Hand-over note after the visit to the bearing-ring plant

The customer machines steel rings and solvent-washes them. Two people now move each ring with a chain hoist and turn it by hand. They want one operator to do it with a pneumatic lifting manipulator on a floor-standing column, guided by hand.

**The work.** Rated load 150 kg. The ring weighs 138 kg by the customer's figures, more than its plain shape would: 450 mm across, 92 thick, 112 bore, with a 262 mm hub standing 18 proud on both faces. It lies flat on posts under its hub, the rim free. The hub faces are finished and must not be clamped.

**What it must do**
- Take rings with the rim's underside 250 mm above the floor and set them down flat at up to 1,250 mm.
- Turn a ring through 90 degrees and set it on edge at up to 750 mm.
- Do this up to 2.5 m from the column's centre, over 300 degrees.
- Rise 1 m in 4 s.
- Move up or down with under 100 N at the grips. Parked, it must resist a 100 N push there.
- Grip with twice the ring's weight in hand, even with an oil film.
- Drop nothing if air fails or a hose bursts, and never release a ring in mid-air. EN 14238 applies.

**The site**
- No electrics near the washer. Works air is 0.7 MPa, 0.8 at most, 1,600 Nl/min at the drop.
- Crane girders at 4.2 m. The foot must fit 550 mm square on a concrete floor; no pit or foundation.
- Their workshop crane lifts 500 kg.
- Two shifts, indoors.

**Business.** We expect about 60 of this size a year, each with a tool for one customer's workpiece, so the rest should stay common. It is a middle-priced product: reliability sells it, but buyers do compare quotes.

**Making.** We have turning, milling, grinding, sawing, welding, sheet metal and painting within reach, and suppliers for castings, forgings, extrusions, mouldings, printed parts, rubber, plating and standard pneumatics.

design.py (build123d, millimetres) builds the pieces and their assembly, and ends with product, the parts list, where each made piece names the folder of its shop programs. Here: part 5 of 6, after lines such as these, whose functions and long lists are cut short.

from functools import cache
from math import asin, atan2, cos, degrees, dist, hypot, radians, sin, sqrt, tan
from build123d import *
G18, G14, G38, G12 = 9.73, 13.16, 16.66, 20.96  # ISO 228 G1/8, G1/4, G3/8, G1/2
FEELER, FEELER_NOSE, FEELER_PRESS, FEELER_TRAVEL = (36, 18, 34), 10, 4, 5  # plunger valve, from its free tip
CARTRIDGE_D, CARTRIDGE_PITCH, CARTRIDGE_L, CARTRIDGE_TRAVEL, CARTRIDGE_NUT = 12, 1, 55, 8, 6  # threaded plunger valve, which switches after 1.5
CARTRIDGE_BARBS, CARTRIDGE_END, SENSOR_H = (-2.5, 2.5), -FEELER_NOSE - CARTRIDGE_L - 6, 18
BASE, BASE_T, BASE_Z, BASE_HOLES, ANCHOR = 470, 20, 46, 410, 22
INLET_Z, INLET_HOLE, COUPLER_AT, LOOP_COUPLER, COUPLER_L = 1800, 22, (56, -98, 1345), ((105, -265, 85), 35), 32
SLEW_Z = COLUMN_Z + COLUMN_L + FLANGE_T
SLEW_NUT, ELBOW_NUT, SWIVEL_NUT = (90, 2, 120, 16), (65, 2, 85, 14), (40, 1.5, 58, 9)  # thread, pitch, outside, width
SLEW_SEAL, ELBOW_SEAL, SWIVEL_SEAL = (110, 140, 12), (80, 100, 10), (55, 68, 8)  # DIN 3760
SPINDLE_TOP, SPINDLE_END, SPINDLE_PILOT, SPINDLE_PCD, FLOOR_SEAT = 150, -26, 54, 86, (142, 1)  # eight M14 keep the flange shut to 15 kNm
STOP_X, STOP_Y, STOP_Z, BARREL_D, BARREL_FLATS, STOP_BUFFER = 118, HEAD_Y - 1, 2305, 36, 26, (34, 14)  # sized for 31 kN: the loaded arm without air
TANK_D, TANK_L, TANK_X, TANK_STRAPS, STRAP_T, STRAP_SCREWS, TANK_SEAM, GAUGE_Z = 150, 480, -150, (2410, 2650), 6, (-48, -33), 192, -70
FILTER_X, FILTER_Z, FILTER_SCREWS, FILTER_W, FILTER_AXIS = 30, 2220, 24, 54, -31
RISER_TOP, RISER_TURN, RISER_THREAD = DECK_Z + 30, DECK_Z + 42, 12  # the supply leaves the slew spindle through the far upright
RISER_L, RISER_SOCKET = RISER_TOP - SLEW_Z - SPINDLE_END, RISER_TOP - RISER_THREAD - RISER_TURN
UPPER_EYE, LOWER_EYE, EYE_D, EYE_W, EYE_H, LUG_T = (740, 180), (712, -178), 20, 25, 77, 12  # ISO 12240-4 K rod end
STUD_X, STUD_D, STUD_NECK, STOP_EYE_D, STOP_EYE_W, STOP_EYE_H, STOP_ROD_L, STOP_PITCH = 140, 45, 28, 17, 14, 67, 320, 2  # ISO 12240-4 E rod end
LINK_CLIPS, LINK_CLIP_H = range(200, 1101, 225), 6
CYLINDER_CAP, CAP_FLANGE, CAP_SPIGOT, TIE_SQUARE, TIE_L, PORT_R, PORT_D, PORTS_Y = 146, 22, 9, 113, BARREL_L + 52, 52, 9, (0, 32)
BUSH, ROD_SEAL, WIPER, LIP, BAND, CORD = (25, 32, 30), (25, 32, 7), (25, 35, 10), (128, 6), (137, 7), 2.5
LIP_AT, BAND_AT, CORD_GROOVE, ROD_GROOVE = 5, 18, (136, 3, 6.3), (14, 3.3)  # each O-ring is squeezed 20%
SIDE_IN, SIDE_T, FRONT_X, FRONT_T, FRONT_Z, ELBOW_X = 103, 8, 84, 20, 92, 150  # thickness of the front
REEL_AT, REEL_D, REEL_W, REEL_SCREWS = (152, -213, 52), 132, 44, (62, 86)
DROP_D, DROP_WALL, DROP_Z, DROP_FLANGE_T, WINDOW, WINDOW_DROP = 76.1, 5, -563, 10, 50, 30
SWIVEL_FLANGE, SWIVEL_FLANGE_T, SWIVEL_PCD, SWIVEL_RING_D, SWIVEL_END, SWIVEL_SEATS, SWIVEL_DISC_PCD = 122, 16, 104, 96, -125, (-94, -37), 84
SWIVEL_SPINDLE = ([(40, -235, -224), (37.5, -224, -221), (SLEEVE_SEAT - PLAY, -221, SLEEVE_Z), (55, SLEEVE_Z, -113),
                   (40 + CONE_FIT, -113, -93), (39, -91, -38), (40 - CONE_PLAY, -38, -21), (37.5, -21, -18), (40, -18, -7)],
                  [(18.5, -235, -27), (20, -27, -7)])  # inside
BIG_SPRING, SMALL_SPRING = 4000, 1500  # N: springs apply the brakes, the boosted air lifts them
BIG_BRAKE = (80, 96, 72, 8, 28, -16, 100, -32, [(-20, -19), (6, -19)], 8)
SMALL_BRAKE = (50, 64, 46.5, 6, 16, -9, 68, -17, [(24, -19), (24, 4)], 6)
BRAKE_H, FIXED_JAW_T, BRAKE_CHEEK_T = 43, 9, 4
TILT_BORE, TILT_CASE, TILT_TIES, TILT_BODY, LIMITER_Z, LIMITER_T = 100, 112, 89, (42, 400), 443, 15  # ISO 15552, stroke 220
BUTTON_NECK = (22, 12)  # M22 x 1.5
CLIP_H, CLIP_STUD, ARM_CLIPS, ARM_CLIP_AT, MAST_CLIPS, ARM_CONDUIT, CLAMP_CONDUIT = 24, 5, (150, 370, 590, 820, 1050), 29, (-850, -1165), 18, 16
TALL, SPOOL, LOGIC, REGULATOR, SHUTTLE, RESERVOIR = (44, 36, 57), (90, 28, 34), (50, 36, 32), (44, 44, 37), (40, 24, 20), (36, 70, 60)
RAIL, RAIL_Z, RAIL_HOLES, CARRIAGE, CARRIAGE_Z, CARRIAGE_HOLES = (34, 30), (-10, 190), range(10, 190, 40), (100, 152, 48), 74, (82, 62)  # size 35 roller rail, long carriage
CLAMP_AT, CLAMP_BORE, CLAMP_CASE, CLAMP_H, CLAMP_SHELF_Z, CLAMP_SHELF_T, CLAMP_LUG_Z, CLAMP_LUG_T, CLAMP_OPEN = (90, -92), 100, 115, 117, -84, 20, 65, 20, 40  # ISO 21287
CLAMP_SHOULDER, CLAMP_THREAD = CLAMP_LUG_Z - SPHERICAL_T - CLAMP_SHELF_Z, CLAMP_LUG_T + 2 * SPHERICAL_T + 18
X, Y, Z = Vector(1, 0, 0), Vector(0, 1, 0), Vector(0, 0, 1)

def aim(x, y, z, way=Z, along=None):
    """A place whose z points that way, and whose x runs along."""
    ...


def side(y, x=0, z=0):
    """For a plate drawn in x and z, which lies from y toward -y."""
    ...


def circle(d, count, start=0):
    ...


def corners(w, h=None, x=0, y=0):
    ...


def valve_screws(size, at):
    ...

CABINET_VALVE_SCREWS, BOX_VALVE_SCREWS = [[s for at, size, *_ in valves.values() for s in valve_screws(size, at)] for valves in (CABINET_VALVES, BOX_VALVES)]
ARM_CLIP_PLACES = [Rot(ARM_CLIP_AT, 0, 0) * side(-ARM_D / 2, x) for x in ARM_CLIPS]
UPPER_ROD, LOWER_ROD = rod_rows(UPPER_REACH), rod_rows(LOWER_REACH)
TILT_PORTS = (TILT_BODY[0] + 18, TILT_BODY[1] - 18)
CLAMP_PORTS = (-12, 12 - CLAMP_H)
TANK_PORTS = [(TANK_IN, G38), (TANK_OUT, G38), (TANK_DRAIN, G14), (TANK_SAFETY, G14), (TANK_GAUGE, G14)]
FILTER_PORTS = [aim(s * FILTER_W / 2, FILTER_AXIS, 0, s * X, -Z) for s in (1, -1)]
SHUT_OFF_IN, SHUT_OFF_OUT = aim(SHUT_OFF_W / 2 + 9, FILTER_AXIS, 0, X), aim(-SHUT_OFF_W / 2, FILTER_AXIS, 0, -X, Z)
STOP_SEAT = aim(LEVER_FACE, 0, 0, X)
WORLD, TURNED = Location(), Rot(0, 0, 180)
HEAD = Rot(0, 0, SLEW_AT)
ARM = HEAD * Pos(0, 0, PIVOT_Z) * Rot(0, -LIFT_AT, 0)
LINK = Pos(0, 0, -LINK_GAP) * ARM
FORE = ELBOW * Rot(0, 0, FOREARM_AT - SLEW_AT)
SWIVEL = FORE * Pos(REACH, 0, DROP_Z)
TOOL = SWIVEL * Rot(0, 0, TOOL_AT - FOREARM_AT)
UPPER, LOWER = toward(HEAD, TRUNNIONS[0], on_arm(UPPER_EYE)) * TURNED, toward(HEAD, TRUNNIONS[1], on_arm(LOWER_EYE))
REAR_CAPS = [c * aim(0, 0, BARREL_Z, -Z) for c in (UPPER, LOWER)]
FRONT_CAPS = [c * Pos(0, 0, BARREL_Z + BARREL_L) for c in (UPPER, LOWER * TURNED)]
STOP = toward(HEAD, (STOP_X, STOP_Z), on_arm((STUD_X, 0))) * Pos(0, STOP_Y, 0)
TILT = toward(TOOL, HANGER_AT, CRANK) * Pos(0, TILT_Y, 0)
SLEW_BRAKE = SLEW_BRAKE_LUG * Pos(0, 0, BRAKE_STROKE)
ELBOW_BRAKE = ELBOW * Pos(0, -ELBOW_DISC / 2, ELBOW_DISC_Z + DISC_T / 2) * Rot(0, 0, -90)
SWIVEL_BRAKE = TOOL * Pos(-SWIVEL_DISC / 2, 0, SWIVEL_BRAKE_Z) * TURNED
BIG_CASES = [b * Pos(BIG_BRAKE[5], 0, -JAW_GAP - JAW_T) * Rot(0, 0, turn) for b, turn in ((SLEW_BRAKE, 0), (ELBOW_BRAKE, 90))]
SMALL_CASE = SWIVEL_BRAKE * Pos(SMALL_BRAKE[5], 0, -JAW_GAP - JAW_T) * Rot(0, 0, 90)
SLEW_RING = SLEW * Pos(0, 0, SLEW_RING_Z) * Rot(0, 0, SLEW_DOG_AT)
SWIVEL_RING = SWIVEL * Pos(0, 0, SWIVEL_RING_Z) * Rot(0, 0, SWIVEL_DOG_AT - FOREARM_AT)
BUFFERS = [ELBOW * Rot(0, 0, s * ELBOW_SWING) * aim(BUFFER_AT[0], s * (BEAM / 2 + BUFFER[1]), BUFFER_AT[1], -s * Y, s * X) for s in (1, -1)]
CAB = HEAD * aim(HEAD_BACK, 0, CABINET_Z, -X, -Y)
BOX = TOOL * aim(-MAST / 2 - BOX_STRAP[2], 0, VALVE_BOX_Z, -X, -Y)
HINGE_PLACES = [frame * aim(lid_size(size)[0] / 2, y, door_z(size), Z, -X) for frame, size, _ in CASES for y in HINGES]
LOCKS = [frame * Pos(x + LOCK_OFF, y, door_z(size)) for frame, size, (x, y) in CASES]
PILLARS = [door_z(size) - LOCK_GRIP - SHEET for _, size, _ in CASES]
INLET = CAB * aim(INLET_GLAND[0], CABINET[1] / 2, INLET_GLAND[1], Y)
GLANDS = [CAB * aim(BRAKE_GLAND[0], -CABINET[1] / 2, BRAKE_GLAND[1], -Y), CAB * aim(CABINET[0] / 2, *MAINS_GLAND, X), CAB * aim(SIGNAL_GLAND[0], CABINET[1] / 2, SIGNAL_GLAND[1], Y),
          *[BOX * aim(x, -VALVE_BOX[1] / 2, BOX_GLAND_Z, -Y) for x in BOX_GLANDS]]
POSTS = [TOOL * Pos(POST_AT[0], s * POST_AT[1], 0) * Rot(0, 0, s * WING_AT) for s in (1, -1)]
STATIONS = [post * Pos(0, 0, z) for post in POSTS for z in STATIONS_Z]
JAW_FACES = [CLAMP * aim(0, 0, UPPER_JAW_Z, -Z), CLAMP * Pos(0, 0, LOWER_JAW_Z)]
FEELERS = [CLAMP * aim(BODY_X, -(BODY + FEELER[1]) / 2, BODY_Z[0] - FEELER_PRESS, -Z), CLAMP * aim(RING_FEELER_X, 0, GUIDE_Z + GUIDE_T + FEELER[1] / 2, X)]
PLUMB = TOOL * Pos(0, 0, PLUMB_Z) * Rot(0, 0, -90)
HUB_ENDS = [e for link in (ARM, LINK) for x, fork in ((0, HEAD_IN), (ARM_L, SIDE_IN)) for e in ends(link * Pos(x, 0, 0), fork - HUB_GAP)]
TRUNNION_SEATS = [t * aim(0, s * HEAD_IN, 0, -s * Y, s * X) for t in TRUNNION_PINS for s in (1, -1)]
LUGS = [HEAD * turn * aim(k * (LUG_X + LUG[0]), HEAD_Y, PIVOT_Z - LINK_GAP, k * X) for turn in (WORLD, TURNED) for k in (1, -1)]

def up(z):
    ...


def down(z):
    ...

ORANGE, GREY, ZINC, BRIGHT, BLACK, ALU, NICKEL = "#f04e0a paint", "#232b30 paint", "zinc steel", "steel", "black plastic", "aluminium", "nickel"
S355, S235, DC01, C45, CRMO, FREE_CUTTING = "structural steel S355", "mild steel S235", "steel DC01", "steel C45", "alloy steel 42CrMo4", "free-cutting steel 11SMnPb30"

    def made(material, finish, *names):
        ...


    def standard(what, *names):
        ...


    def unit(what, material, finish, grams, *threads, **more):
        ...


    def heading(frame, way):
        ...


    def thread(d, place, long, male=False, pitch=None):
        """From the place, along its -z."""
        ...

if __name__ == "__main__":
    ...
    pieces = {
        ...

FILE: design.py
        **made(CRMO, ZINC, "Swivel spindle", "Peg", "Swivel peg"),
        **made("aluminium A356", ALU, "Front cap", "Rear cap"),
        **made("aluminium 6061-T6", ALU, "Barrel", "Piston", "Big caliper", "Small caliper"),
        **made(DC01, "#c9cbc6 paint", "Cabinet", "Cabinet door"),
        **made(DC01, ORANGE, "Valve panel", "Valve cover"),
        **made("PA12", BLACK, "Elbow cover"),
        **made("rubber NBR", "#a07a48 rubber", "Lining"),

        # Screws and nuts are 8.8, cap screws 12.9 on washers of 300 HV; all that have no lock nut are set with thread locker.
        **standard("ISO4017 M6x12", "Strap screw"), **standard("ISO4017 M6x16", "Cheek screw", "Slew disc screw", "Filter screw"), **standard("ISO4017 M6x20", "Cabinet pillar screw"),
        **standard("ISO4017 M8x10", "Blanking screw"), **standard("ISO4017 M8x16", "Elbow disc screw"),
        **standard("ISO4017 M8x20", "Trunnion screw", "Bridge screw", "Elbow side screw"), **standard("ISO4017 M8x25", "Peg screw", "Reel screw"), **standard("ISO4017 M8x35", "Slew caliper screw"),
        **standard("ISO4017 M8x50", "Elbow caliper screw"), **standard("ISO4017 M8x90", "Cheek bolt"),
        **standard("ISO4017 M10x16", "Eye screw", "Tank screw"), **standard("ISO4017 M10x20", "Pin screw"), **standard("ISO4017 M10x35", "Strip screw", "Jack screw"),
        **standard("ISO4017 M12x20", "Large pin screw"), **standard("ISO4017 M12x100", "Levelling screw"),
        **standard("ISO4017 M8x12", "Stop eye screw"),
        **standard("ISO4762 M14x60", "Flange bolt"),  # zinc flake, with nuts of class 12; tightened to 90 Nm and then 30 degrees on, for 85 kN or more
        **standard("ISO4762 M6x55", "Small brake screw"), **standard("ISO4762 M5x12", "Rail stop screw"), **standard("ISO4762 M5x40", "Selector screw"),
        **standard("ISO4762 M5x45", "Regulator screw"), **standard("ISO4762 M5x65", "Relay screw"), **standard("ISO4762 M8x30", "Ring screw", "Rail screw"),
        **standard("ISO4762 M4x25", "Feeler screw"), **standard("ISO4762 M8x60", "Big brake screw"), **standard("ISO4762 M8x100", "Collar screw"),
        **standard("ISO4762 M10x30", "Jaw screw"), **standard("ISO7380 M10x35", "Clamp cylinder screw"), **standard("ISO4762 M14x45", "Head screw"), **standard("ISO7089 M14", "Head washer", "Flange washer"), **standard("ISO7089 M10", "Jaw washer"),
        **standard("ISO7380 M5x12", "Cover screw", "Valve screw"), **standard("ISO7380 M6x8", "Cabinet screw", "Sleeve screw"), **standard("ISO7380 M6x12", "Panel screw", "Box pillar screw"),
        **standard("ISO7380 M6x16", "Swivel disc screw", "Foot screw"), **standard("ISO10642 M4x12", "Lining screw"),
        **standard("ISO4026 M6x6", "Ear screw"), **standard("ISO4026 M14x25", "Levelling set screw"),  # each pair is locked by tightening one against the other
        **standard("TAPPING 4.2x9.5", "Hinge face screw", "Booster screw"), **standard("TAPPING 4.2x13", "Hinge side screw"),
        **standard("ROD M8x40", "Swivel stud"), **standard("ROD M10x110", "Limiter rod"), **standard(f"ROD M10x{TIE_L}", "Tie rod"), **standard(f"ROD M16x{STOP_ROD_L}", "Stop rod"),
        **standard("ISO4032 M5", "Clip nut"), **standard("ISO4032 M8", "Cheek nut", "Swivel stud nut", "Collar nut"),
        **standard("ISO4032 M10", "Tie nut", "Strip nut", "Jack nut", "Limiter nut"), **standard("ISO4032 M12", "Levelling nut"), **standard("ISO4032 M14", "Flange nut"), **standard("ISO4032 M16", "Stop nut"),
        **standard("ISO4032 M20x1.5", "Tilt stop nut"), **standard("ISO4035 M16", "Stop lock nut"), **standard("ISO4032 M16x1.5", "Piston nut", "Clamp nut"), **standard("ISO4035 M16x1.5", "Gland nut", "Peg nut", "Lock nut"),
        **standard("ISO4035 M20x1.5", "Rod end nut", "Conduit nut", "Inlet gland nut"), **standard("BEARING 6205", "Trunnion bearing outer", "Trunnion bearing inner"),
        **standard(f"ORING {CORD_GROOVE[0]}x{CORD}", "Cap seal"), **standard(f"ORING {ROD_GROOVE[0]}x{CORD}", "Piston O-ring"),

        **{name: unit("wide washer ISO 7093, 10", "steel", ZINC, 12) for name in ("Pin washer", "Eye washer")},
        "Eye spacer": unit("spacer washer 20 x 28 x 2", "steel", "blackened steel", 5),
        "Large pin washer": unit("wide washer ISO 7093, 12", "steel", ZINC, 22),
        **{f"{axis} bearing {part}": unit(f"taper roller bearing {code}", "steel", BRIGHT, grams) for axis, code, masses in
           (("Slew", "32018X", (520, 1200)), ("Elbow", "32013X", (200, 420)), ("Swivel", "32008X", (90, 180))) for part, grams in zip(("cup", "cone"), masses)},
        **{f"{axis} nut": unit(f"self-locking shaft nut M{d} x {pitch}", "steel", BRIGHT, grams, thread(d, up(wide), wide, pitch=pitch)) for axis, (d, pitch, _, wide), grams in
           (("Slew", SLEW_NUT, 560), ("Elbow", ELBOW_NUT, 240), ("Swivel", SWIVEL_NUT, 85))},
        **{f"{axis} seal": unit(f"lip seal {bore} x {d} x {wide} NBR", "rubber NBR", "black rubber", grams) for axis, (bore, d, wide), grams in
           (("Slew", SLEW_SEAL, 90), ("Elbow", ELBOW_SEAL, 45), ("Swivel", SWIVEL_SEAL, 18))},
        "Rod seal": unit("pneumatic rod U-ring 25 x 32 x 7 NBR", "rubber NBR", "black rubber", 2),
        "Rod wiper": unit("metal-cased rod wiper 25 x 35 x 10 NBR", "rubber NBR", "black rubber", 5),
        "Needle bearing": unit("needle roller bearing RNA6905, greased", "steel", BRIGHT, 112),
        **{f"Aligning bearing {part}": unit("sealed spherical roller bearing 22207, 35 x 72 x 28, C 88 kN, C0 85 kN", "steel", BRIGHT, grams) for part, grams in (("outer", 210), ("inner", 310))},
        "Pivot spacer": unit("support washer DIN 988, 35 x 45 x 2", "steel", BRIGHT, 10),
        "Pivot shim": unit("shim pack DIN 988, 35 x 45, 0 to 2 in steps of 0.1", "steel", BRIGHT, 5),
        "Thrust washer": unit("thrust washer 30 x 56 x 2, PTFE-lined bronze", "phosphor bronze", "bronze", 28),
        "Shim": unit("shim pack 30 x 56, 0 to 2 in steps of 0.1", "steel", BRIGHT, 14),
        "Rod bush": unit("sintered bronze bush 25 x 32 x 30", "sintered bronze", "bronze", 62),
        "Piston seal": unit("low-friction piston U-ring 140, NBR with a PTFE-coated lip", "rubber NBR", "black rubber", 14),
        "Wear band": unit("guide strip 7 x 1.5, PTFE", "PTFE", "brown plastic", 16, flexible=True),
        "Rod end": unit("rod end ISO 12240-4 K 20, M20 x 1.5", "steel", ZINC, 410, thread(20, down(-EYE_H), 32)),
        "Stop rod end": unit("rod end ISO 12240-4 E 17, M16, steel on steel, 56 kN", "steel", ZINC, 240, thread(16, down(-STOP_EYE_H), 25, pitch=STOP_PITCH)),
        "Stop eye washer": unit("wide washer ISO 7093, 8", "steel", ZINC, 6),
        "Stop buffer": unit("buffer ring 24 x 34 x 14, fabric-reinforced NBR", "rubber NBR", "#8d9092 rubber", 9),
        "Buffer": unit("rubber crane buffer 40 x 32 on a steel plate, M8, 55 J", "rubber NR", "black rubber", 75, thread(8, up(0), 12, True)),
        "Peg sleeve": unit("polyurethane sleeve 18 x 24 x 52", "TPU", "#b4c2bd plastic", 12), "Root plug": unit("tube plug 70", "TPE", "#f04e0a plastic", 14),
        "Big brake pad": unit("friction pad 28", "phenolic laminate", "brown plastic", 5),
        "Small brake pad": unit("friction pad 16", "phenolic laminate", "brown plastic", 2),
        **{f"{size} brake {part}": unit(f"spring-applied brake cylinder {brake[0]}, {spring} N, released by air, 10 bar", "aluminium", ALU, grams, *threads)
           for size, brake, spring, masses in (("Big", BIG_BRAKE, BIG_SPRING, (850, 280)), ("Small", SMALL_BRAKE, SMALL_SPRING, (360, 110)))
           for part, grams, threads in zip(("cylinder", "piston"), masses, ([thread(G18, aim(brake[1] / 2, 0, 8 - BRAKE_H, X), 6)], []))},
        "Tilt cylinder": unit("air cylinder ISO 15552, 100 x 220, with swivel eye, rod extended by 4 and its thread to 54, 12 bar", "aluminium", ALU, 4600,
                              *[thread(10, Pos(x, y, TILT_BODY[1]), 18) for x, y in corners(TILT_TIES)], *[thread(G12, aim(TILT_CASE / 2, 0, z, X), 12) for z in TILT_PORTS]),
        "Tilt piston": unit("air cylinder ISO 15552, 100 x 220, with swivel eye, rod extended by 4 and its thread to 54, 12 bar", "steel", "chrome", 2300, thread(20, up(LIMITER_Z + LIMITER_T + 54), 54, True)),
        "Clamp cylinder": unit("compact air cylinder ISO 21287, 100 x 50, with extended rod, 10 bar", "aluminium", ALU, 2200,
                               *[thread(10, Pos(x, y), 20) for x, y in corners(TILT_TIES)], *[thread(G18, aim(0, -CLAMP_CASE / 2, z, -Y), 7) for z in CLAMP_PORTS]),
        "Clamp piston": unit("compact air cylinder ISO 21287, 100 x 50, with extended rod, 10 bar", "steel", "chrome", 1400, thread(16, up(CLAMP_SHOULDER + CLAMP_THREAD), CLAMP_THREAD, True)),
        "Spherical washer": unit("spherical washer and seat DIN 6319, 17", "steel", "blackened steel", 32),
        "Rail": unit("roller rail guide, size 35, long carriage, 2.6 kNm", "steel", BRIGHT, 1210),
        "Carriage": unit("roller rail guide, size 35, long carriage, 2.6 kNm", "steel", BRIGHT, 2300, *[thread(10, aim(CARRIAGE[2], y, z, X), 18) for y, z in corners(*CARRIAGE_HOLES)]),
        "Slew air joint body": unit("rotary air joint G3/8, one passage, with a G1/4 riser pipe", "aluminium", ALU, 380, thread(G38, side(-24, z=INLET_Z - SLEW_Z - SPINDLE_END), 14)),
        "Slew air joint stem": unit("rotary air joint G3/8, one passage, with a G1/4 riser pipe", "steel", BRIGHT, 230, thread(G38, up(14), 14, True), thread(G14, up(RISER_L), RISER_THREAD, True)),
        "Swivel air joint body": unit("rotary air joint 50, six passages, with torque key, 10 bar", "aluminium", ALU, 330),
        "Swivel air joint stem": unit("rotary air joint 50, six passages, with torque key, 10 bar", "steel", BRIGHT, 260, thread(20, up(-7), 15, True)),
        "Inlet elbow": unit("long elbow fitting G3/8 for 12 mm tube", "brass", "blackened steel", 130, thread(G38, down(0), 14, True)),
        "Hose coupler": unit("push-in straight connector for 12 mm tube", "PBT-GF30", BLACK, 16),
        "Riser elbow": unit("female push-in swivel elbow G1/4 for 12 mm tube", "brass", NICKEL, 55, thread(G14, down(RISER_SOCKET), RISER_THREAD)),
        "Elbow fitting": unit("full-flow push-in elbow G3/8 for 12 mm tube", "brass", NICKEL, 48, thread(G38, up(0), 8, True)),
        "Burst valve": unit("hose-burst valve, banjo G1/4 for 10 mm tube: free inward, shuts at 1.7 l/s outward, resets itself; 0.5 mm gauge branch on its cylinder side", "brass", NICKEL, 65, thread(G14, up(0), 8, True)),
        "Dump valve": unit("piloted check valve, banjo G1/4, with a 3.9 bar relief and silencer on its outlet", "brass", NICKEL, 90, thread(G14, up(0), 8, True)),
        "Brake fitting": unit("push-in swivel elbow G1/8 for 6 mm tube", "brass", NICKEL, 14, thread(G18, up(0), 5, True)),
        "Small fitting": unit("push-in swivel elbow G1/8 for 4 mm tube", "brass", NICKEL, 11, thread(G18, up(0), 5, True)),
        "Clamp check valve": unit("piloted check valve, banjo G1/8 for 4 mm tube, with two branches on its inlet", "brass", NICKEL, 34, thread(G18, up(0), 5, True)),
        "Stroke sensor": unit("pneumatic end-of-stroke fitting G1/8: passes its signal once the port is under 0.6 bar", "brass", NICKEL, 35, thread(G18, up(0), 5, True), thread(G18, up(SENSOR_H), 7)),
        "Branch fitting": unit("double banjo G1/8 for 4 mm tube", "brass", NICKEL, 24, thread(G18, up(0), 5, True)),
        "Throttle fitting": unit("piloted check valve with two-way throttle and 5 bar reducer, banjo G1/2 for 8 mm tube, with a branch on its inlet", "brass", NICKEL, 110, thread(G12, up(0), 10, True)),
        "Tilt check valve": unit("piloted check valve with two-way throttle, banjo G1/2 for 8 mm tube, with a branch on its inlet, 12 bar", "brass", NICKEL, 110, thread(G12, up(0), 10, True)),
        "Feeler valve": unit("3/2 plunger valve, spring return, piped open or shut, 10 bar", "aluminium", ALU, 55),
        "Feeler plunger": unit("3/2 plunger valve, spring return, piped open or shut, 10 bar", "steel", BRIGHT, 13),
        "Cartridge feeler": unit("3/2 plunger valve M12 x 1, travel 8, spring return, piped open or shut, 10 bar", "brass", NICKEL, 38, thread(CARTRIDGE_D, up(-FEELER_NOSE), CARTRIDGE_L, True, CARTRIDGE_PITCH)),
        "Cartridge plunger": unit("3/2 plunger valve M12 x 1, travel 8, spring return, piped open or shut, 10 bar", "steel", BRIGHT, 6),
        "Cartridge nut": unit("thin nut ISO 8675, M12 x 1", "steel", ZINC, 8, thread(CARTRIDGE_D, up(CARTRIDGE_NUT), CARTRIDGE_NUT, pitch=CARTRIDGE_PITCH)),
        "Breather valve": unit("excess-flow valve G1/4 with silencer: free inward, shuts to a 2 mm bleed at 1.4 l/s outward", "brass", "brass", 28, thread(G14, up(0), 8, True)),
        "Port plug": unit("blanking plug G1/4 with seal", "brass", NICKEL, 13, thread(G14, up(0), 8, True)),
        "Drain valve": unit("drain valve G1/4", "brass", NICKEL, 50, thread(G14, up(0), 10, True)),
        "Safety valve": unit("safety relief valve G1/4, 11 bar", "brass", "brass", 55, thread(G14, up(0), 10, True)),
        "Tank gauge": unit("pressure gauge 40, G1/4, 16 bar", "steel", "chrome", 70, thread(G14, up(0), 10, True)),
        "Tank": unit("air tank 7 l, 11 bar, with a check valve in its inlet", "steel", ORANGE, 5400,
                     *[thread(10, aim(0, TANK_D / 2 + 16, z - sum(TANK_STRAPS) / 2, Y), 15) for z in TANK_STRAPS],
                     *[thread(d, place, 12) for place, d in TANK_PORTS]),
        "Booster": unit("air pressure booster 2:1 with regulator, for 12 mm tubes, set to 10 bar, 700 Nl/min", "aluminium", ALU, 2000),
        "Filter regulator": unit("filter-regulator G3/8, 40 micron, 0.5 to 10 bar, with gauge", "aluminium", "#9a9c9e paint", 420,
                                 *[thread(6, aim(s * FILTER_SCREWS / 2, 0, 0, Y), 12) for s in (-1, 1)], *[thread(G38, place, 12) for place in FILTER_PORTS]),
        "Filter knob": unit("filter-regulator G3/8, 40 micron, 0.5 to 10 bar, with gauge", "acetal (POM)", BLACK, 40),
        "Shut-off valve": unit("3/2 shut-off and dump valve G3/8, lockable, with silencer", "aluminium", "#9a9c9e paint", 260, thread(G38, SHUT_OFF_IN, 9, True), thread(G38, SHUT_OFF_OUT, 12)),
        "Shut-off knob": unit("3/2 shut-off and dump valve G3/8, lockable, with silencer", "acetal (POM)", BLACK, 25),
        "Relay valve": unit("air-piloted precision relay regulator G1/2, 10 bar", "aluminium", ALU, 750),
        "Balance regulator": unit("precision pressure regulator G1/8, 0.1 to 8 bar", "aluminium", ALU, 160),
        "Balance selector": unit("3/2 impulse selector valve, air-piloted both ways, reset dominant, with two branches on its reset port", "aluminium", ALU, 130),
        "Blocking valve": unit("piloted blocking valve G1/2, shut by its spring", "aluminium", ALU, 330),
        "Lock-up valve": unit("3/2 air-piloted valve, spring return, vents its outlet below 4 bar at the pilot", "aluminium", ALU, 90),
        "Lowering valve": unit("5/2 air-piloted valve, spring return, with hand override, exhaust throttle and 3.6 bar back-pressure valve", "aluminium", ALU, 140),
        "Threshold valve": unit("3/2 valve with two adjustable pressure thresholds, open only from 2.5 to 4 bar", "aluminium", ALU, 110),
        "Supply manifold": unit("air manifold, five push-in ports", "aluminium", ALU, 200), "Brake manifold": unit("air manifold, four push-in ports", "aluminium", ALU, 130),
        **{name: unit(what, "aluminium", ALU, grams, *[thread(5, aim(x, y, 0, -Z), 14) for x, y in valve_screws(size, (0, 0))]) for name, what, size, grams in (
            ("Tool manifold", "air manifold, six push-in ports", LOGIC, 130), ("Load valve", "3/2 sequence valve, spring return, open above 5.5 bar", LOGIC, 110),
            ("Clamp valve", "5/3 air-piloted valve, spring-centred, closed centre", SPOOL, 210), ("Two-hand block", "two-hand control block with multitube plugs, 10 bar", SPOOL, 200),
            ("Release timer", "air timer valve, 0 to 10 s", LOGIC, 110), ("Clamp regulator", "pressure regulator G1/8, set to 7 bar", REGULATOR, 160),
            ("Stop valve", "3/2 air-piloted dump valve G1/8, spring return, with a branch on its inlet", LOGIC, 110), ("Brake valve", "3/2 air-piloted valve, spring return, switches at 2.5 bar", LOGIC, 110),
            ("Grip memory", "3/2 impulse valve, air-piloted both ways, reset dominant", LOGIC, 110), ("Reset shuttle", "shuttle valve for 4 mm tube", SHUTTLE, 50),
            ("Brake reservoir", "air reservoir 0.1 l, 16 bar, with a check valve in its inlet", RESERVOIR, 260))},
        "Button base": unit("air button station, two 3/2 valves", "PA6", BLACK, 110), "Button housing": unit("air button station, two 3/2 valves", "ABS", "white plastic", 90),
        "Switch base": unit("3/2 selector valve on a tube saddle", "PA6", BLACK, 60), "Brake switch": unit("3/2 selector valve on a tube saddle", "ABS", "white plastic", 60),
        "Lever base": unit("5/3 hand lever valve, spring-centred, exhaust centre, on a tube saddle", "PA6", BLACK, 60), "Tilt lever": unit("5/3 hand lever valve, spring-centred, exhaust centre, on a tube saddle", "aluminium", NICKEL, 70),

        "Stop base": unit("3/2 emergency stop valve, latching, on a tube saddle", "PA6", BLACK, 50, thread(BUTTON_NECK[0], STOP_SEAT, BUTTON_NECK[1], pitch=1.5)),
        "Stop button": unit("3/2 emergency stop valve, latching, on a tube saddle", "ABS", "#c0281e plastic", 30, thread(BUTTON_NECK[0], up(0), BUTTON_NECK[1], True, 1.5)),
        "Cable tie": unit("cable tie 4.8", "PA6", BLACK, 1, flexible=True),
        "Link clip": unit("adhesive tie base 10 with a cable tie", "PA6", BLACK, 1),
        "Grip": unit("foam grip for 22 tube", "foam", "black foam", 45),
        "Tube insert": unit("weld-in tube nut M6 for 22 x 2 tube", "steel", BRIGHT, 14, thread(6, up(16), 16)),
        "Hose reel": unit("spring hose reel for a blow gun", "ABS", "#e8a800 plastic", 700, *[thread(8, aim(FRONT_X - REEL_AT[0], 0, z - REEL_AT[2], -X), 16) for z in REEL_SCREWS]),
        **{name: unit(f"conduit clip {d} with M5 stud", "PA6", BLACK, 6, thread(CLIP_STUD, up(0), 8, True)) for name, d in (("Arm clip", ARM_CONDUIT), ("Mast clip", CLAMP_CONDUIT), ("Box clip", 20))},
        "Gland": unit("conduit gland M16 x 1.5", "PA6", BLACK, 10, thread(16, up(0), 10, True)),
        "Inlet gland": unit("conduit gland M20 x 1.5", "PA6", BLACK, 14, thread(20, up(0), 12, True)),
        "Conduit elbow": unit("conduit elbow M20 x 1.5", "PA6", BLACK, 22, thread(20, up(0), 13, True)),
        "Inlet grommet": unit("grommet 22", "rubber EPDM", "black rubber", 3), "Cabinet grommet": unit("grommet 54 x 46", "rubber EPDM", "black rubber", 9),
        "Spindle grommet": unit("grommet 54 x 12", "rubber EPDM", "black rubber", 24), "Rib grommet": unit("sleeve grommet 12 x 9", "rubber EPDM", "black rubber", 1),
        **{name: unit("corner hinge 40 with a stop at 90 degrees", "zinc", "black paint", 30) for name in ("Hinge", "Hinge leaf")},
        **{name: unit(f"hexagon pillar M6 x {long:g}", "steel", ZINC, 120, thread(6, up(long), 16), thread(6, down(0), 16)) for name, long in zip(("Cabinet pillar", "Box pillar"), PILLARS)},
        "Door screw": unit("slotted keeper screw M6", "zinc", "chrome", 45, thread(6, up(0), 12, True)),
        "Lock housing": unit("quarter-turn cam lock M16 with friction brake", "zinc", "chrome", 25, thread(16, up(0), 16, True)),
        "Lock cam": unit("quarter-turn cam lock M16 with friction brake", "zinc", "chrome", 22),
        "Box key": unit("cabinet key on a ring and an adhesive tie base", "PA6", BLACK, 8), "Cabinet key": unit("cabinet key on a chain and an adhesive tie base", "steel", NICKEL, 25),
        "Box pad": unit("adhesive rubber pad 12 x 40 x 2", "rubber EPDM", "black rubber", 1),
        "Steel ring": unit("steel ring, the work", "steel", "#6f675a paint", 138000, prop=True),
    }
    pieces["Base plate"]["threads"] = [thread(12, Pos(x, y, BASE_T), BASE_T) for x, y in corners(BASE_HOLES)]
    pieces["Drop flange"]["threads"] = [thread(8, Pos(x, y, DROP_FLANGE_T), DROP_FLANGE_T) for x, y in circle(SWIVEL_PCD, 8, 22.5)]
    pieces["Rear cap"]["threads"] = [thread(10, Pos(x, y, CAP_FLANGE), CAP_FLANGE) for x, y in corners(TIE_SQUARE)]
    pieces["Stop collar"]["threads"] = [thread(16, up(STOP_BUFFER[1]), STOP_BUFFER[1], pitch=STOP_PITCH)]
    pieces["Swivel spindle"]["threads"] = [*[thread(d, up(top), top - low, True, SWIVEL_NUT[1]) for d, low, top in SWIVEL_SPINDLE[0][::8]], thread(20, up(-7), 20)]
    for name, (rows,) in (("Upper rod", UPPER_ROD), ("Lower rod", LOWER_ROD)):
        pieces[name]["threads"] = [thread(d, up(top), top - low, True) for d, low, top in rows[::5]]

    # ---- Order of assembly; each step also says which body takes the copies
    bodies = {name: [] for name in ("base", "head", "arm", "link", "carrier", "forearm", "tool", "clamp", "jaw", "upper barrel", "upper rod", "lower barrel", "lower rod",
                                    "stop barrel", "stop rod", "tilt barrel", "tilt rod", "slew caliper", "slew shoe", "elbow caliper", "elbow shoe", "swivel caliper", "swivel shoe",
                                    "stop plunger", "foot plunger", "jaw plunger", "cabinet door", "cabinet cam", "box door", "box cam")}

    def n(name, first=1, last=None):
        return [f"{name}-{k}" for k in range(first, (last or first) + 1)]

    def put(body, copies, frame=WORLD, way=Z, travel=60, **more):
        for k, copy in enumerate(copies):
            bodies[body if isinstance(body, str) else body[k]].append(copy)
        return {"put": copies, **(more or {"from": heading(frame, way), "travel": travel})}

    def group(name, frame, way, travel, *steps):
        return [{"group": name, "steps": list(steps)}, {"put": ["@" + name], "from": heading(frame, way), "travel": travel}]

    def round_about(body, name, count, frame, start, lift, first=1):
        """One at a time: in from the side, then up or down into place."""
        return [put(body, n(name, first + k), path=[[0, 0, lift], heading(frame, Vector(x, y))]) for k, (x, y) in enumerate(circle(240, count, start))]

    def both_ends(body, name, first, frame, travel=40, count=1):
        """Copies on +y, then as many on -y."""
        return [put(body, n(name, first + k * count, first + (k + 1) * count - 1), frame, way, travel) for k, way in enumerate((Y, -Y))]

    def pin_ends(body, first, frame, washer="Pin washer", screw="Pin screw"):
        return [*both_ends(body, washer, first, frame), *both_ends(body, screw, first, frame)]

    def taper(axis, k, outer, inner):
        return put((outer, inner), n(f"{axis} bearing cup", k) + n(f"{axis} bearing cone", k), WORLD, Z if k == 1 else -Z)

    def stop_ring(axis, body, frame, block, screw):
        return [*group(f"{axis} dog half", frame, X, 150, put(body, n(f"{axis} dog plate")), put(body, n("Ring block", block, block + 2)), put(body, n(f"{axis} dog plate", 2))),
                *group(f"{axis} plain half", frame, -X, 150, put(body, n(f"{axis} ring plate")), put(body, n("Tapped block", screw, screw + 1)), put(body, n(f"{axis} ring plate", 2))),
                put(body, n("Ring screw", screw, screw + 1), frame, X)]

    def trunnion(k, body):
        steps = []
        for j in (2 * k - 1, 2 * k):
            seat = TRUNNION_SEATS[j - 1]
            steps += [*group(f"trunnion {j}", seat, Z, 40, put("head", n("Trunnion housing", j)),
                             put(("head", body), n("Trunnion bearing outer", j) + n("Trunnion bearing inner", j), seat, -Z, 30)),
                      put("head", n("Trunnion screw", 4 * j - 3, 4 * j), seat, -Z, 30)]
        return steps

    def cylinder(k, name):
        c, barrel, rod, front = (UPPER, LOWER)[k - 1], f"{name.lower()} barrel", f"{name.lower()} rod", FRONT_CAPS[k - 1]
        ported, vented = (front, REAR_CAPS[0]) if k == 1 else (REAR_CAPS[1], front)
        return [*group(f"{name} cylinder", WORLD if k == 1 else c, Z, 180,
                       put(barrel, n("Rear cap", k)), put(barrel, n("Cap seal", k), c, Z, 20), put(barrel, n("Barrel", k), c, Z, 30),
                       *group(f"{name} piston", c, Z, 320,
                              put(rod, n("Piston", k)), put(rod, n("Piston seal", k), c, -Z, 20), put(rod, n("Wear band", k), in_place="opened"),
                              *group(f"{name} rod", c, Z, 60, put(rod, n(f"{name} rod")), put(rod, n("Piston O-ring", k), c, -Z, 30)), put(rod, n("Piston nut", k), c, -Z, 30)),
                       *group(f"{name} front", c, Z, 300,
                              put(barrel, n("Front cap", k)), put(barrel, n("Rod seal", k), c, -Z, 50), put(barrel, n("Rod bush", k), c, -Z, 40), put(barrel, n("Rod wiper", k), c, Z, 20),
                              put(barrel, n("Cap seal", k + 2), c, -Z, 20)),
                       put(barrel, n("Tie rod", 4 * k - 3, 4 * k), c, Z, 370), put(barrel, n("Tie nut", 4 * k - 3, 4 * k), c, Z, 30),
                       put(rod, n("Rod end nut", k), c, Z), put(rod, n("Rod end", k), c, Z),
                       put(barrel, n("Breather valve", k) + n("Port plug", k), vented, X, 20), put(barrel, n("Burst valve", k) + n("Dump valve", k), ported, X, 20)),
                put(barrel, n("Trunnion shaft", k), HEAD, Y, 260), *pin_ends(barrel, 3 + 2 * k, HEAD),
                *[put(barrel, n("Ear screw", j), path=[heading(c, 95 * X), heading(c, 620 * Z)]) for j in (2 * k - 1, 2 * k)]]

    def pivots(body, first):
        """Both ends of a link. Each inner ring stands still with its pin, spacer and shim."""
        return [step for k, fork in enumerate(("head", "head", "carrier", "carrier"), first) for step in (
            put((body, fork), n("Aligning bearing outer", k) + n("Aligning bearing inner", k), HUB_ENDS[k - 1], Z, 40),
            put(fork, n("Pivot spacer", k), HUB_ENDS[k - 1], Z, 20), put(fork, n("Pivot shim", k), HUB_ENDS[k - 1], Z, 20))]

    def brake(size, k, axis, frame, case, way, fitting):
        body, shoe = f"{axis} caliper", f"{axis} shoe"
        return group(shoe, frame, way, 110,
                     put(body, n(f"{size} caliper", k)), put(body, n(f"{size} brake pad", 2 * k), frame, -X),
                     *group(f"{shoe} cylinder", case, -Z, 40, put((body, shoe), n(f"{size} brake cylinder", k) + n(f"{size} brake piston", k)), put(shoe, n(f"{size} brake pad", 2 * k - 1), case, Z, 10)),
                     put(body, n(f"{size} brake screw", 4 * k - 3, 4 * k), case, -Z, 70), put(body, [fitting], case, X, 15))

    def hang_door(k, name, piece, body):
        leaf, lock, place, pair = f"{name} door", LOCKS[k - 1], HINGE_PLACES[2 * k - 1], (2 * k - 1, 2 * k)
        return [*group(leaf, lock, Z, 140,  # the keeper comes with the locked door, and is then screwed fast from behind
                       put(leaf, n(piece)), put(leaf, n("Lock housing", k), lock, Z, 25), put(leaf, n("Lock nut", k), lock, -Z, 25), put(f"{name} cam", n("Lock cam", k), lock, -Z, 30),
                       put(body, n("Door screw", k), lock, Y, 30), put(body, n(f"{name.title()} pillar"), lock, -Z, 20)),
                put(body, n(f"{name.title()} pillar screw"), lock, -Z, 25),
                *[put((body, leaf), n("Hinge", j) + n("Hinge leaf", j), place, -X, 30) for j in pair],
                put(leaf, n("Hinge face screw", *pair), place, Z, 15), put(body, n("Hinge side screw", *pair), place, -X, 20)]

    def feeler(k, body, plunger):
        return [put((body, plunger), n("Feeler valve", k) + n("Feeler plunger", k), FEELERS[k - 1], Y, 20), put(body, n("Feeler screw", 2 * k - 1, 2 * k), FEELERS[k - 1], Y, 28)]

    def cartridge(k, body, plunger):
        return [put((body, plunger), n("Cartridge feeler", k) + n("Cartridge plunger", k)), put(body, n("Cartridge nut", k))]

    def lining(k, body):
        face = JAW_FACES[k - 1]
        return [put(body, n("Lining plate", k), face, Z, 15), put(body, n("Lining", k), face, Z, 15), put(body, n("Lining screw", 4 * k - 3, 4 * k), face, Z, 20)]

    order = [
        put("base", n("Base plate")), put("base", n("Column")), put("base", n("Short gusset", 1, 4)), put("base", n("Long gusset", 1, 4)), put("base", n("Column flange")),
        put("base", n("Levelling screw", 1, 4), WORLD, -Z, 80), put("base", n("Levelling nut", 1, 4)),
        *group("slew unit", WORLD, Z, 200,
               put("base", n("Slew housing")), taper("Slew", 1, "base", "head"), put("base", n("Slew seal")), put("base", n("Slew disc")), *round_about("base", "Slew disc screw", 4, WORLD, 0, -20),
               put("head", n("Slew spindle"), WORLD, Z, 180), taper("Slew", 2, "base", "head"), put("head", n("Slew nut"), WORLD, -Z),
               put(("base", "head"), n("Slew air joint body") + n("Slew air joint stem"), WORLD, -Z, 250)),
        *round_about("base", "Flange washer", 4, WORLD, 0, -10), *round_about("base", "Flange washer", 4, WORLD, 0, 10, first=5),
        *round_about("base", "Flange bolt", 4, WORLD, 0, -65), *round_about("base", "Flange nut", 4, WORLD, 0, 20), *stop_ring("Slew", "base", SLEW_RING, 1, 1),
        put("base", n("Inlet grommet"), WORLD, -Y, 20), put("base", n("Inlet elbow"), WORLD, -Y, 90), put("base", n("Hose coupler", 1, 2), WORLD, -Y),

        *group("head", WORLD, Z, 60,
               put("head", n("Head floor")), put("head", n("Left upright")), put("head", n("Right upright")), put("head", n("Head back"), HEAD, -X),
               *both_ends("head", "Levelling lug", 1, HEAD, count=2), put("head", n("Stop bracket") + n("Spare bracket"), HEAD, X), put("head", n("Slew brake lug"), HEAD, -X),
               put("head", n("Bracket rib")), put("head", n("Bracket rib", 2), WORLD, -Z), *both_ends("head", "Bracket cheek", 1, HEAD)),
        put("head", n("Head washer", 1, 8)), put("head", n("Head screw", 1, 8) + n("Spindle grommet")), put("head", n("Riser elbow")), put("head", n("Inlet grommet", 2), HEAD, -Y, 20),
        *cartridge(1, "head", "stop plunger"), put("head", n("Rib grommet"), WORLD, -Z, 20),
        *group("peg", HEAD, Y, 60, put("head", n("Peg bracket")), put("head", n("Peg"), WORLD, -Z), put("head", n("Peg sleeve"), WORLD, -Z)), put("head", n("Peg screw", 1, 2), WORLD, Z, 30),
        *brake("Big", 1, "slew", SLEW_BRAKE, BIG_CASES[0], -Y, "Brake fitting-1"),
        put("slew caliper", n("Big float bush", 1, 2), SLEW_BRAKE, Y, 25), put("slew caliper", n("Slew caliper screw", 1, 2), SLEW_BRAKE, Y, 40),
        *group("cabinet", CAB, Z, 60,
               put("head", n("Cabinet")), *[put("head", n(name, k + 1), GLANDS[k], way, 20) for k in range(3) for name, way in (("Gland", Z), ("Gland nut", -Z))],
               put("head", n("Inlet gland"), INLET, Z, 20), put("head", n("Inlet gland nut"), INLET, -Z, 20), put("head", n("Booster")), put("head", n("Booster screw", 1, 2), WORLD, Z, 15)),
        put("head", n("Cabinet screw", 1, 4), CAB, Z, 140), put("head", n("Cabinet grommet"), CAB, Z, 140),
        put("head", ["Supply manifold-1", "Relay valve-1", "Blocking valve-1", *n("Balance regulator", 1, 2), "Balance selector-1", "Lock-up valve-1", "Lowering valve-1", *n("Threshold valve", 1, 2),
                     "Brake manifold-1"], CAB, Z, 140),
        put("head", n("Relay screw", 1, 6) + n("Regulator screw", 1, 4) + n("Selector screw", 1, 12), CAB, Z, 140),
        *hang_door(1, "cabinet", "Cabinet door", "head"), put("cabinet door", n("Cabinet key"), CAB, -X, 20),

        *trunnion(2, "lower barrel"), *cylinder(2, "Lower"),
        *group("link", WORLD, Z, 480, put("link", n("Link tube")), *both_ends("link", "Link boss", 1, HEAD), put("link", n("Link bar", 1, 2), LINK, X), put("link", n("Elbow hub", 2), LINK, X), *pivots("link", 5),
               put("link", n("Link clip", 1, len(LINK_CLIPS)), LINK, Z, 20)),
        put("stop barrel", n("Stop barrel"), HEAD, Y),
        *group("stop rod", STOP, Z, 220,
               put("stop rod", n("Stop rod")), put("stop rod", n("Stop lock nut", 2), STOP, Z, 160), *[put("stop rod", n(name), STOP, -Z, 270) for name in ("Stop flag", "Stop nut", "Stop collar", "Stop buffer")],
               put("stop rod", n("Stop lock nut"), STOP, Z, 40)),
        *group("arm", WORLD, Z, 340,
               put("arm", n("Arm tube")), put("arm", n("Head hub") + n("Elbow hub"), HEAD, Y, 200), put("arm", n("Arm stud"), HEAD, Y, 200), put("arm", n("Arm cap", 1, 2), ARM, -X), put("arm", n("Arm cap", 3, 4), ARM, X),
               put("arm", n("Upper lug", 1, 2), ARM, Z), put("arm", n("Lower lug", 1, 2), ARM, -Z), *pivots("arm", 1),
               put("arm", n("Arm clip", 1, 5), ARM * side(0) * ARM_CLIP_PLACES[0], Z, 15)),
        put("head", n("Head pin", 1, 2), HEAD, Y, 280), *both_ends("head", "Levelling strip", 1, HEAD), *both_ends("head", "Strip screw", 1, HEAD),
        *[put("head", n("Strip nut", k), path=[heading(HEAD, -25 * way), heading(ARM, 260 * X), heading(HEAD, 200 * way)]) for k, way in ((1, Y), (2, -Y))],
        *pin_ends("head", 1, HEAD), *pin_ends("head", 3, HEAD),
        *[put("head", n("Levelling set screw", k), LUGS[k - 1], Z, 45) for k in range(1, 5)],
        {**put("stop rod", n("Stop rod end"), HEAD, Y, 30),  # the rod is then screwed up into it
         "aside": {copy: heading(STOP, -28 * Z) for copy in ("Stop rod-1", "Stop flag-1", "Stop nut-1", "Stop collar-1", "Stop buffer-1", *n("Stop lock nut", 1, 2))}},
        *pin_ends("arm", 1, HEAD, "Stop eye washer", "Stop eye screw"),
        *group("top stop", STOP, -Z, 60, put("stop rod", n("Stop collar", 2)), put("stop rod", n("Stop buffer", 2), STOP, Z, 20)),
        put("stop rod", n("Stop nut", 2), STOP, -Z), put("stop rod", n("Stop lock nut", 3), STOP, -Z),
        *trunnion(1, "upper barrel"), *cylinder(1, "Upper"),
        put("arm", n("Eye spacer", 1, 2), ARM, Z), put("arm", n("Eye spacer", 3, 4), ARM, -Z), put("arm", n("Eye pin", 1, 2), HEAD, Y, 60), *pin_ends("arm", 1, HEAD, "Eye washer", "Eye screw"), *pin_ends("arm", 3, HEAD, "Eye washer", "Eye screw"),
        *group("filter", HEAD, -Y, 40, put("head", n("Filter regulator") + n("Filter knob")), put("head", n("Shut-off valve") + n("Shut-off knob"), HEAD, -X, 20),
               put("head", n("Elbow fitting", 1), HEAD, X, 20), put("head", n("Elbow fitting", 2), HEAD, -X, 20)),
        *[put("head", n("Filter screw", k), path=[heading(HEAD, 75 * Y), heading(HEAD, 60 * -Z), heading(HEAD, 300 * X)]) for k in (1, 2)],
        *group("tank", HEAD, -Y, 60,
               put("head", n("Tank")), put("head", n("Tank strap", 1, 2), HEAD, Y, 20), put("head", n("Tank screw", 1, 2), HEAD, Y, 25), put("head", n("Drain valve"), WORLD, -Z, 20),
               put("head", n("Elbow fitting", 3) + n("Tank gauge"), HEAD, X, 20), put("head", n("Elbow fitting", 4), WORLD, Z, 20), put("head", n("Safety valve"), HEAD, -X, 20)),
        put("head", n("Strap screw", 1, 4), HEAD, -Y, 16),

        *group("carrier", HEAD, X, 120,
               put("carrier", n("Elbow front")), *both_ends("carrier", "Elbow side", 1, HEAD), put("carrier", n("Elbow ear"), HEAD, -Y), put("carrier", n("Elbow shelf", 1, 2), HEAD, X), put("carrier", n("Elbow housing"), WORLD, Z, 170)),
        put("carrier", n("Elbow pin", 1, 2), HEAD, Y, 240), *pin_ends("carrier", 1, HEAD, "Large pin washer", "Large pin screw"), *pin_ends("carrier", 3, HEAD, "Large pin washer", "Large pin screw"),
        taper("Elbow", 1, "carrier", "forearm"), put("carrier", n("Elbow seal")),
        *group("forearm", WORLD, Z, 200,
               put("forearm", n("Root")), put("forearm", n("Tail"), WORLD, Z, 120), put("forearm", n("Beam"), FORE, X), put("forearm", n("Root strap")), put("forearm", n("Slope"), FORE, X),
               put("forearm", n("Slope packer", 1, 2), FORE, X), put("forearm", n("Drop tube"), FORE, X), put("forearm", n("Drop cap")), put("forearm", n("Drop flange"), WORLD, -Z),
               put("forearm", n("Elbow spindle"), WORLD, -Z, 130), put("forearm", n("Root plug")), put("forearm", n("Elbow disc"), WORLD, -Z, 200), put("forearm", n("Elbow disc screw", 1, 4), WORLD, -Z, 25)),
        taper("Elbow", 2, "carrier", "forearm"), put("forearm", n("Elbow nut"), WORLD, -Z, 30),
        *both_ends("carrier", "Blanking screw", 1, HEAD), *brake("Big", 2, "elbow", ELBOW_BRAKE, BIG_CASES[1], X, "Brake fitting-2"),
        put("elbow caliper", n("Big float bush", 3, 4), HEAD, -X, 25), put("elbow caliper", n("Brake spacer", 1, 2), WORLD, -Z), put("elbow caliper", n("Elbow caliper screw", 1, 2), HEAD, -X),
        *group("elbow stops", HEAD, -X, 100,
               put("carrier", n("Buffer bridge")), put("carrier", n("Buffer lug", 1, 2)), put("carrier", n("Left elbow stop") + n("Right elbow stop")), put("carrier", n("Bridge screw", 1, 4), WORLD, Z, 25),
               *[put("carrier", n("Buffer", k + 1), place, Z, 15) for k, place in enumerate(BUFFERS)]),
        *both_ends("carrier", "Elbow side screw", 1, HEAD, 25, 2),
        put("carrier", n("Hose reel"), HEAD, X), put("carrier", n("Reel screw", 1, 2), HEAD, -X, 30), put("carrier", n("Elbow cover"), HEAD, X, 200), put("carrier", n("Cover screw", 1, 2), HEAD, X, 20),

        put("forearm", n("Swivel stud", 1, 8), WORLD, -Z, 20),
        *group("swivel unit", WORLD, -Z, 90,
               put("forearm", n("Swivel housing")), taper("Swivel", 2, "forearm", "tool"), put("forearm", n("Swivel seal"), WORLD, -Z), put("forearm", n("Swivel disc"), WORLD, -Z),
               put("forearm", n("Swivel disc screw", 1, 4), WORLD, -Z, 25), put("tool", n("Swivel spindle"), WORLD, -Z, 140), taper("Swivel", 1, "forearm", "tool"), put("tool", n("Swivel nut"), WORLD, Z, 30),
               put(("forearm", "tool"), n("Swivel air joint body") + n("Swivel air joint stem"), WORLD, Z, 40)),
        *round_about("forearm", "Swivel stud nut", 8, SWIVEL, 22.5, -16), *stop_ring("Swivel", "forearm", SWIVEL_RING, 4, 3),
        *group("fork", WORLD, -Z, 90,
               put("tool", n("Fork plate")), put("tool", n("Fork sleeve")), put("tool", n("Fork cheek", 1, 2), WORLD, -Z), put("tool", n("Brake foot")),
               put("tool", n("Jack nut", 1, 2), WORLD, -Z, 20), put("tool", n("Jack screw", 1, 2), WORLD, -Z)),
        put("tool", n("Swivel nut", 2), WORLD, -Z, 100), *both_ends("tool", "Sleeve screw", 1, TOOL, 15), *both_ends("tool", "Sleeve screw", 3, TOOL, 15),
        *brake("Small", 1, "swivel", SWIVEL_BRAKE, SMALL_CASE, Y, "Small fitting-1"), *both_ends("tool", "Brake cheek", 1, TOOL),
        *both_ends("swivel caliper", "Small float bush", 1, TOOL, count=2), *both_ends("swivel caliper", "Cheek screw", 1, TOOL, count=2),
        put("tool", n("Cheek bolt"), TOOL, Y, 80), put("tool", n("Cheek nut"), TOOL, -Y, 25),
        put("tool", n("Swivel peg"), path=[[0, 0, 24], heading(TOOL, -90 * Y)]), put("tool", n("Peg nut"), WORLD, -Z, 20), put("tool", n("Peg sleeve", 2)),
        *group("mast", WORLD, -Z, 90,
               put("tool", n("Mast")), put("tool", n("Mast cap")), put("tool", n("Mast wing"), TOOL, X), put("tool", n("Mast wing", 2) + n("Box strap", 1, 2), TOOL, -X),
               *both_ends("tool", "Hanger plate", 1, TOOL), put("tool", n("Hanger stud"), TOOL, Y, 120), put("tool", n("Hanger rib", 1, 2), TOOL, Y, 120), *both_ends("tool", "Tilt cheek", 1, TOOL),
               put("tool", n("Mast clip", 1, 2), TOOL, -Y, 15)),
        put("tool", n("Plumb pin"), TOOL, X, 130), *pin_ends("tool", 9, PLUMB),

        *group("panel", BOX, Z, 40,
               put("tool", n("Valve panel")), put("tool", n("Gland", 4, 6), WORLD, -Z, 20), put("tool", n("Gland nut", 4, 6), WORLD, Z, 15),
               put("tool", n("Conduit elbow", 1, 2) + n("Box clip", 1, 2), TOOL, Y, 20), put("tool", n("Conduit nut", 1, 2) + n("Clip nut", 1, 2), path=[heading(BOX, 18 * X), heading(BOX, 120 * Z)]),
               put("tool", ["Tool manifold-1", "Load valve-1", "Clamp valve-1", "Two-hand block-1", "Release timer-1", "Clamp regulator-1",
                            "Stop valve-1", "Grip memory-1", "Reset shuttle-1", "Brake reservoir-1", "Brake valve-1"], BOX, Z, 120),
               put("tool", n("Valve screw", 1, len(BOX_VALVE_SCREWS)) + n("Box key") + n("Box pad", 1, 2), BOX, -Z, 20)),
        put("tool", n("Panel screw", 1, 4), BOX, Z, 120), *hang_door(2, "box", "Valve cover", "tool"),

        *group("handle", TOOL, -X, 60,
               put("tool", n("Handle bow")), put("tool", n("Handle post", 1, 2), WORLD, -Z), put("tool", n("Handle strut"), TOOL, X), put("tool", n("Handle brace"), WORLD, -Z, 300), put("tool", n("Collar plate", 1, 2), TOOL, X),
               put("tool", n("Tube insert", 1, 4), WORLD, -Z, 25), put("tool", n("Grip", 1, 2), WORLD, -Z, 570), put("tool", n("Handle foot", 1, 2), WORLD, -Z), put("tool", n("Foot screw", 1, 4), WORLD, -Z, 25),
               *[put("tool", n("Button base", k) + n("Button housing", k), STATIONS[k - 1], X, 15) for k in range(1, 5)],
               put("tool", n("Switch base") + n("Brake switch"), POSTS[0], X, 15), put("tool", n("Lever base") + n("Tilt lever"), path=[heading(POSTS[0], 10 * X), heading(POSTS[0], 60 * Y)]),
               put("tool", n("Stop base") + n("Stop button"), path=[heading(POSTS[1], 10 * X), heading(POSTS[1], -60 * Y)]), put("tool", n("Cable tie", 1, 14), in_place="tied")),
        put("tool", n("Collar plate", 3, 4), TOOL, X), put("tool", n("Collar screw", 1, 8), TOOL, X, 110), put("tool", n("Collar nut", 1, 8), TOOL, -X, 25),

        *group("clamp", TOOL, X, 140,
               put("clamp", n("Clamp body")), put("clamp", n("Tilt lug", 1, 2), TOOL, -X), put("clamp", n("Tilt hub"), TOOL, Y, 80), put("clamp", n("Crank stub"), TOOL, Y), put("clamp", n("Crank plate"), TOOL, Y),
               put("clamp", n("Crank stud"), TOOL, Y), put("clamp", n("Clamp shelf"), WORLD, -Z, 220), put("clamp", n("Shelf gusset"), TOOL, -Y), put("clamp", n("Jaw bracket", 1, 2), TOOL, X), put("clamp", n("Jaw plate", 2)),
               put("clamp", n("Ring guide"), TOOL, X),
               *[step for name in ("Needle bearing", "Thrust washer", "Shim") for step in both_ends("clamp", name, 1, TOOL)], *lining(2, "clamp"),
               put(("clamp", "jaw"), n("Clamp cylinder") + n("Clamp piston"), WORLD, -Z, 200), put("clamp", n("Clamp cylinder screw", 1, 4), WORLD, Z, 40),
               put("clamp", n("Clamp check valve") + n("Stroke sensor"), TOOL, -Y, 20), put("clamp", n("Branch fitting"), TOOL, -Y, 20),
               *feeler(1, "clamp", "foot plunger"), *cartridge(2, "clamp", "jaw plunger"), *feeler(2, "clamp", "clamp"), put(("clamp", "jaw"), n("Rail") + n("Carriage"), TOOL, X),
               {**put("clamp", n("Rail screw", 1, 5), TOOL, X, 60), "aside": {"Carriage-1": [0, 0, 195]}},  # the carriage is run on from the top after these
               put("jaw", n("Spherical washer")),
               *group("jaw", WORLD, Z, 130,
                      put("jaw", n("Jaw plate")), put("jaw", n("Jaw upright")), put("jaw", n("Jaw rib")), put("jaw", n("Jaw lug"), TOOL, -X), *lining(1, "jaw")),
               put("jaw", n("Jaw washer", 1, 4), TOOL, X, 20), put("jaw", n("Jaw screw", 1, 4), TOOL, X, 35), put("jaw", n("Spherical washer", 2), WORLD, Z, 35), put("jaw", n("Clamp nut"), WORLD, Z, 25),
               put("clamp", n("Rail stop")), put("clamp", n("Rail stop screw", 1, 2), WORLD, Z, 20)),
        put("tool", n("Tilt pin"), TOOL, -Y, 110), *pin_ends("tool", 5, TOOL, "Large pin washer", "Large pin screw"),
        *group("tilt cylinder", TOOL, Y, 50,
               put(("tilt barrel", "tilt rod"), n("Tilt cylinder") + n("Tilt piston")), put("tilt barrel", n("Limiter rod", 1, 2), TILT, Z, 30), put("tilt barrel", n("Limiter nut", 1, 2), TILT, Z),
               put("tilt barrel", n("Limiter plate"), TILT, Z, 80), put("tilt barrel", n("Limiter nut", 3, 4), TILT, Z), put("tilt rod", n("Tilt stop nut"), TILT, Z, 70),
               put("tilt rod", n("Rod end nut", 3), TILT, Z), put("tilt rod", n("Rod end", 3), TILT, Z), put("tilt barrel", n("Throttle fitting") + n("Tilt check valve"), TILT, X, 20)),
        *[put(body, n(name, k), TOOL, Y, 30) for name in ("Pin washer", "Pin screw") for body, k in (("tool", 11), ("clamp", 12))],
        put("clamp", n("Steel ring"), TOOL, X, 260),
    ]

    # ---- Joins
    def join(how, a, *others):
        return [[a, b, how] for b in others]

    def pairs(how, these, those):
        return [[a, b, how] for a, b in zip(these, those)]

    def ring_welds(axis, block, screw):
        return [j for k in (1, 2) for j in (*join("weld", f"{axis} dog plate-{k}", *n("Ring block", block, block + 2)), *join("weld", f"{axis} ring plate-{k}", *n("Tapped block", screw, screw + 1)))]

    GUSSETS = n("Short gusset", 1, 4) + n("Long gusset", 1, 4)
    joins = [
        *join("weld", "Base plate-1", "Column-1", *GUSSETS), *join("weld", "Column-1", "Column flange-1", *GUSSETS), *ring_welds("Slew", 1, 1), *ring_welds("Swivel", 4, 3),
        *join("weld", "Head floor-1", "Left upright-1", "Right upright-1", "Head back-1", "Slew brake lug-1"), *join("weld", "Peg bracket-1", "Peg-1"),
        *join("weld", "Left upright-1", "Head back-1", "Stop bracket-1", *n("Levelling lug", 1, 2)), *join("weld", "Right upright-1", "Head back-1", "Spare bracket-1", *n("Levelling lug", 3, 4)),
        *join("weld", "Stop bracket-1", *n("Bracket rib", 1, 2)), *join("weld", "Elbow side-2", "Elbow ear-1"),
        *pairs("weld", ["Left upright-1", "Right upright-1", "Stop bracket-1", "Spare bracket-1"], n("Bracket cheek", 1, 2) * 2),
        *join("weld", "Arm tube-1", "Head hub-1", "Elbow hub-1", "Arm stud-1", *n("Arm cap", 1, 4), *n("Upper lug", 1, 2), *n("Lower lug", 1, 2)),
        *join("weld", "Link tube-1", *n("Link boss", 1, 2)), *pairs("weld", n("Link boss", 1, 2), n("Link bar", 1, 2)), *join("weld", "Elbow hub-2", *n("Link bar", 1, 2)),
        *join("weld", "Elbow front-1", *n("Elbow side", 1, 2), *n("Elbow shelf", 1, 2)), *join("weld", "Elbow housing-1", *n("Elbow shelf", 1, 2)), *join("weld", "Buffer bridge-1", *n("Buffer lug", 1, 2)),
        *join("weld", "Root-1", "Tail-1", "Beam-1", "Root strap-1"), *join("weld", "Beam-1", "Tail-1", "Root strap-1", "Slope-1"), *join("weld", "Drop tube-1", "Slope-1", "Drop cap-1", "Drop flange-1"),
        *join("weld", "Slope-1", *n("Slope packer", 1, 2)), *join("weld", "Drop tube-1", *n("Slope packer", 1, 2)),
        *join("weld", "Fork plate-1", "Fork sleeve-1", "Brake foot-1", *n("Fork cheek", 1, 2)),
        *join("weld", "Mast-1", "Mast cap-1", *n("Hanger plate", 1, 2), *n("Mast wing", 1, 2), *n("Box strap", 1, 2), *n("Tilt cheek", 1, 2)), *join("weld", "Mast cap-1", *n("Mast wing", 1, 2)),
        *join("weld", "Hanger plate-1", "Hanger stud-1", *n("Hanger rib", 1, 2)), *join("weld", "Hanger stud-1", "Hanger plate-2", *n("Hanger rib", 1, 2)),
        *join("weld", "Handle bow-1", "Handle strut-1", *n("Handle post", 1, 2)), *join("weld", "Handle brace-1", "Collar plate-2", *n("Handle post", 1, 2)), *join("weld", "Handle strut-1", "Collar plate-1"),
        *join("weld", "Clamp body-1", "Crank stub-1", "Clamp shelf-1", "Shelf gusset-1", "Ring guide-1", *n("Tilt lug", 1, 2), *n("Jaw bracket", 1, 2)), *join("weld", "Tilt hub-1", *n("Tilt lug", 1, 2)),
        *join("weld", "Clamp shelf-1", "Shelf gusset-1", "Ring guide-1"), *join("weld", "Crank plate-1", "Crank stub-1", "Crank stud-1"), *join("weld", "Jaw plate-2", *n("Jaw bracket", 1, 2)),
        *join("weld", "Jaw upright-1", "Jaw plate-1", "Jaw rib-1", "Jaw lug-1"), *join("weld", "Jaw plate-1", "Jaw rib-1"),

        *[j for axis, cone in (("Slew", 1), ("Elbow", 1), ("Swivel", 2)) for j in (  # the other cone slides under its nut
            *join("press", f"{axis} housing-1", *n(f"{axis} bearing cup", 1, 2), f"{axis} seal-1"), *join("press", f"{axis} spindle-1", f"{axis} bearing cone-{cone}"))],
        *pairs("press", n("Head hub") * 2 + n("Elbow hub") * 2 + n("Link boss", 1, 2) + n("Elbow hub", 2) * 2, n("Aligning bearing outer", 1, 8)),
        *join("press", "Tilt hub-1", *n("Needle bearing", 1, 2)), *join("press", "Root-1", "Elbow spindle-1", "Root plug-1"),
        *pairs("press", n("Stop collar", 1, 2), n("Stop buffer", 1, 2)), *pairs("press", ["Peg-1", "Swivel peg-1"], n("Peg sleeve", 1, 2)),
        *pairs("press", n("Trunnion housing", 1, 4), n("Trunnion bearing outer", 1, 4)),
        *pairs("press", n("Front cap", 1, 2) * 2, n("Rod bush", 1, 2) + n("Rod wiper", 1, 2)),
        *join("press", "Filter regulator-1", "Filter knob-1"), *join("press", "Shut-off valve-1", "Shut-off knob-1"),  # sold fitted
        *pairs("press", ["Column-1", "Right upright-1", "Bracket rib-2"], n("Inlet grommet", 1, 2) + n("Rib grommet")), *join("press", "Head back-1", "Cabinet grommet-1"), *join("press", "Head floor-1", "Spindle grommet-1"),  # grommets button in behind a lip
        *pairs("weld", ["Handle post-1", "Handle bow-1", "Handle post-2", "Handle bow-1"], n("Tube insert", 1, 4)), *join("press", "Handle bow-1", *n("Grip", 1, 2)),
        *pairs("glue", ["Big brake piston-1", "Big caliper-1", "Big brake piston-2", "Big caliper-2"], n("Big brake pad", 1, 4)), *pairs("glue", ["Small brake piston-1", "Small caliper-1"], n("Small brake pad", 1, 2)),
        *pairs("glue", n("Lining plate", 1, 2), n("Lining", 1, 2)), *join("glue", "Valve panel-1", "Box key-1", *n("Box pad", 1, 2)), *join("glue", "Cabinet door-1", "Cabinet key-1"),
        *pairs("glue", ["Switch base-1", "Lever base-1"], ["Brake switch-1", "Tilt lever-1"]),  # each is sold screwed to its saddle
        *join("glue", "Link bar-2", *n("Link clip", 1, len(LINK_CLIPS))),
        *pairs("tie", [base for base in n("Button base", 1, 4) + n("Switch base") + n("Lever base") + n("Stop base") for _ in range(2)], n("Cable tie", 1, 14)),
        *pairs("tie", ["Handle post-1"] * 4 + ["Handle post-2"] * 4 + ["Handle post-1"] * 4 + ["Handle post-2"] * 2, n("Cable tie", 1, 14)),
    ]
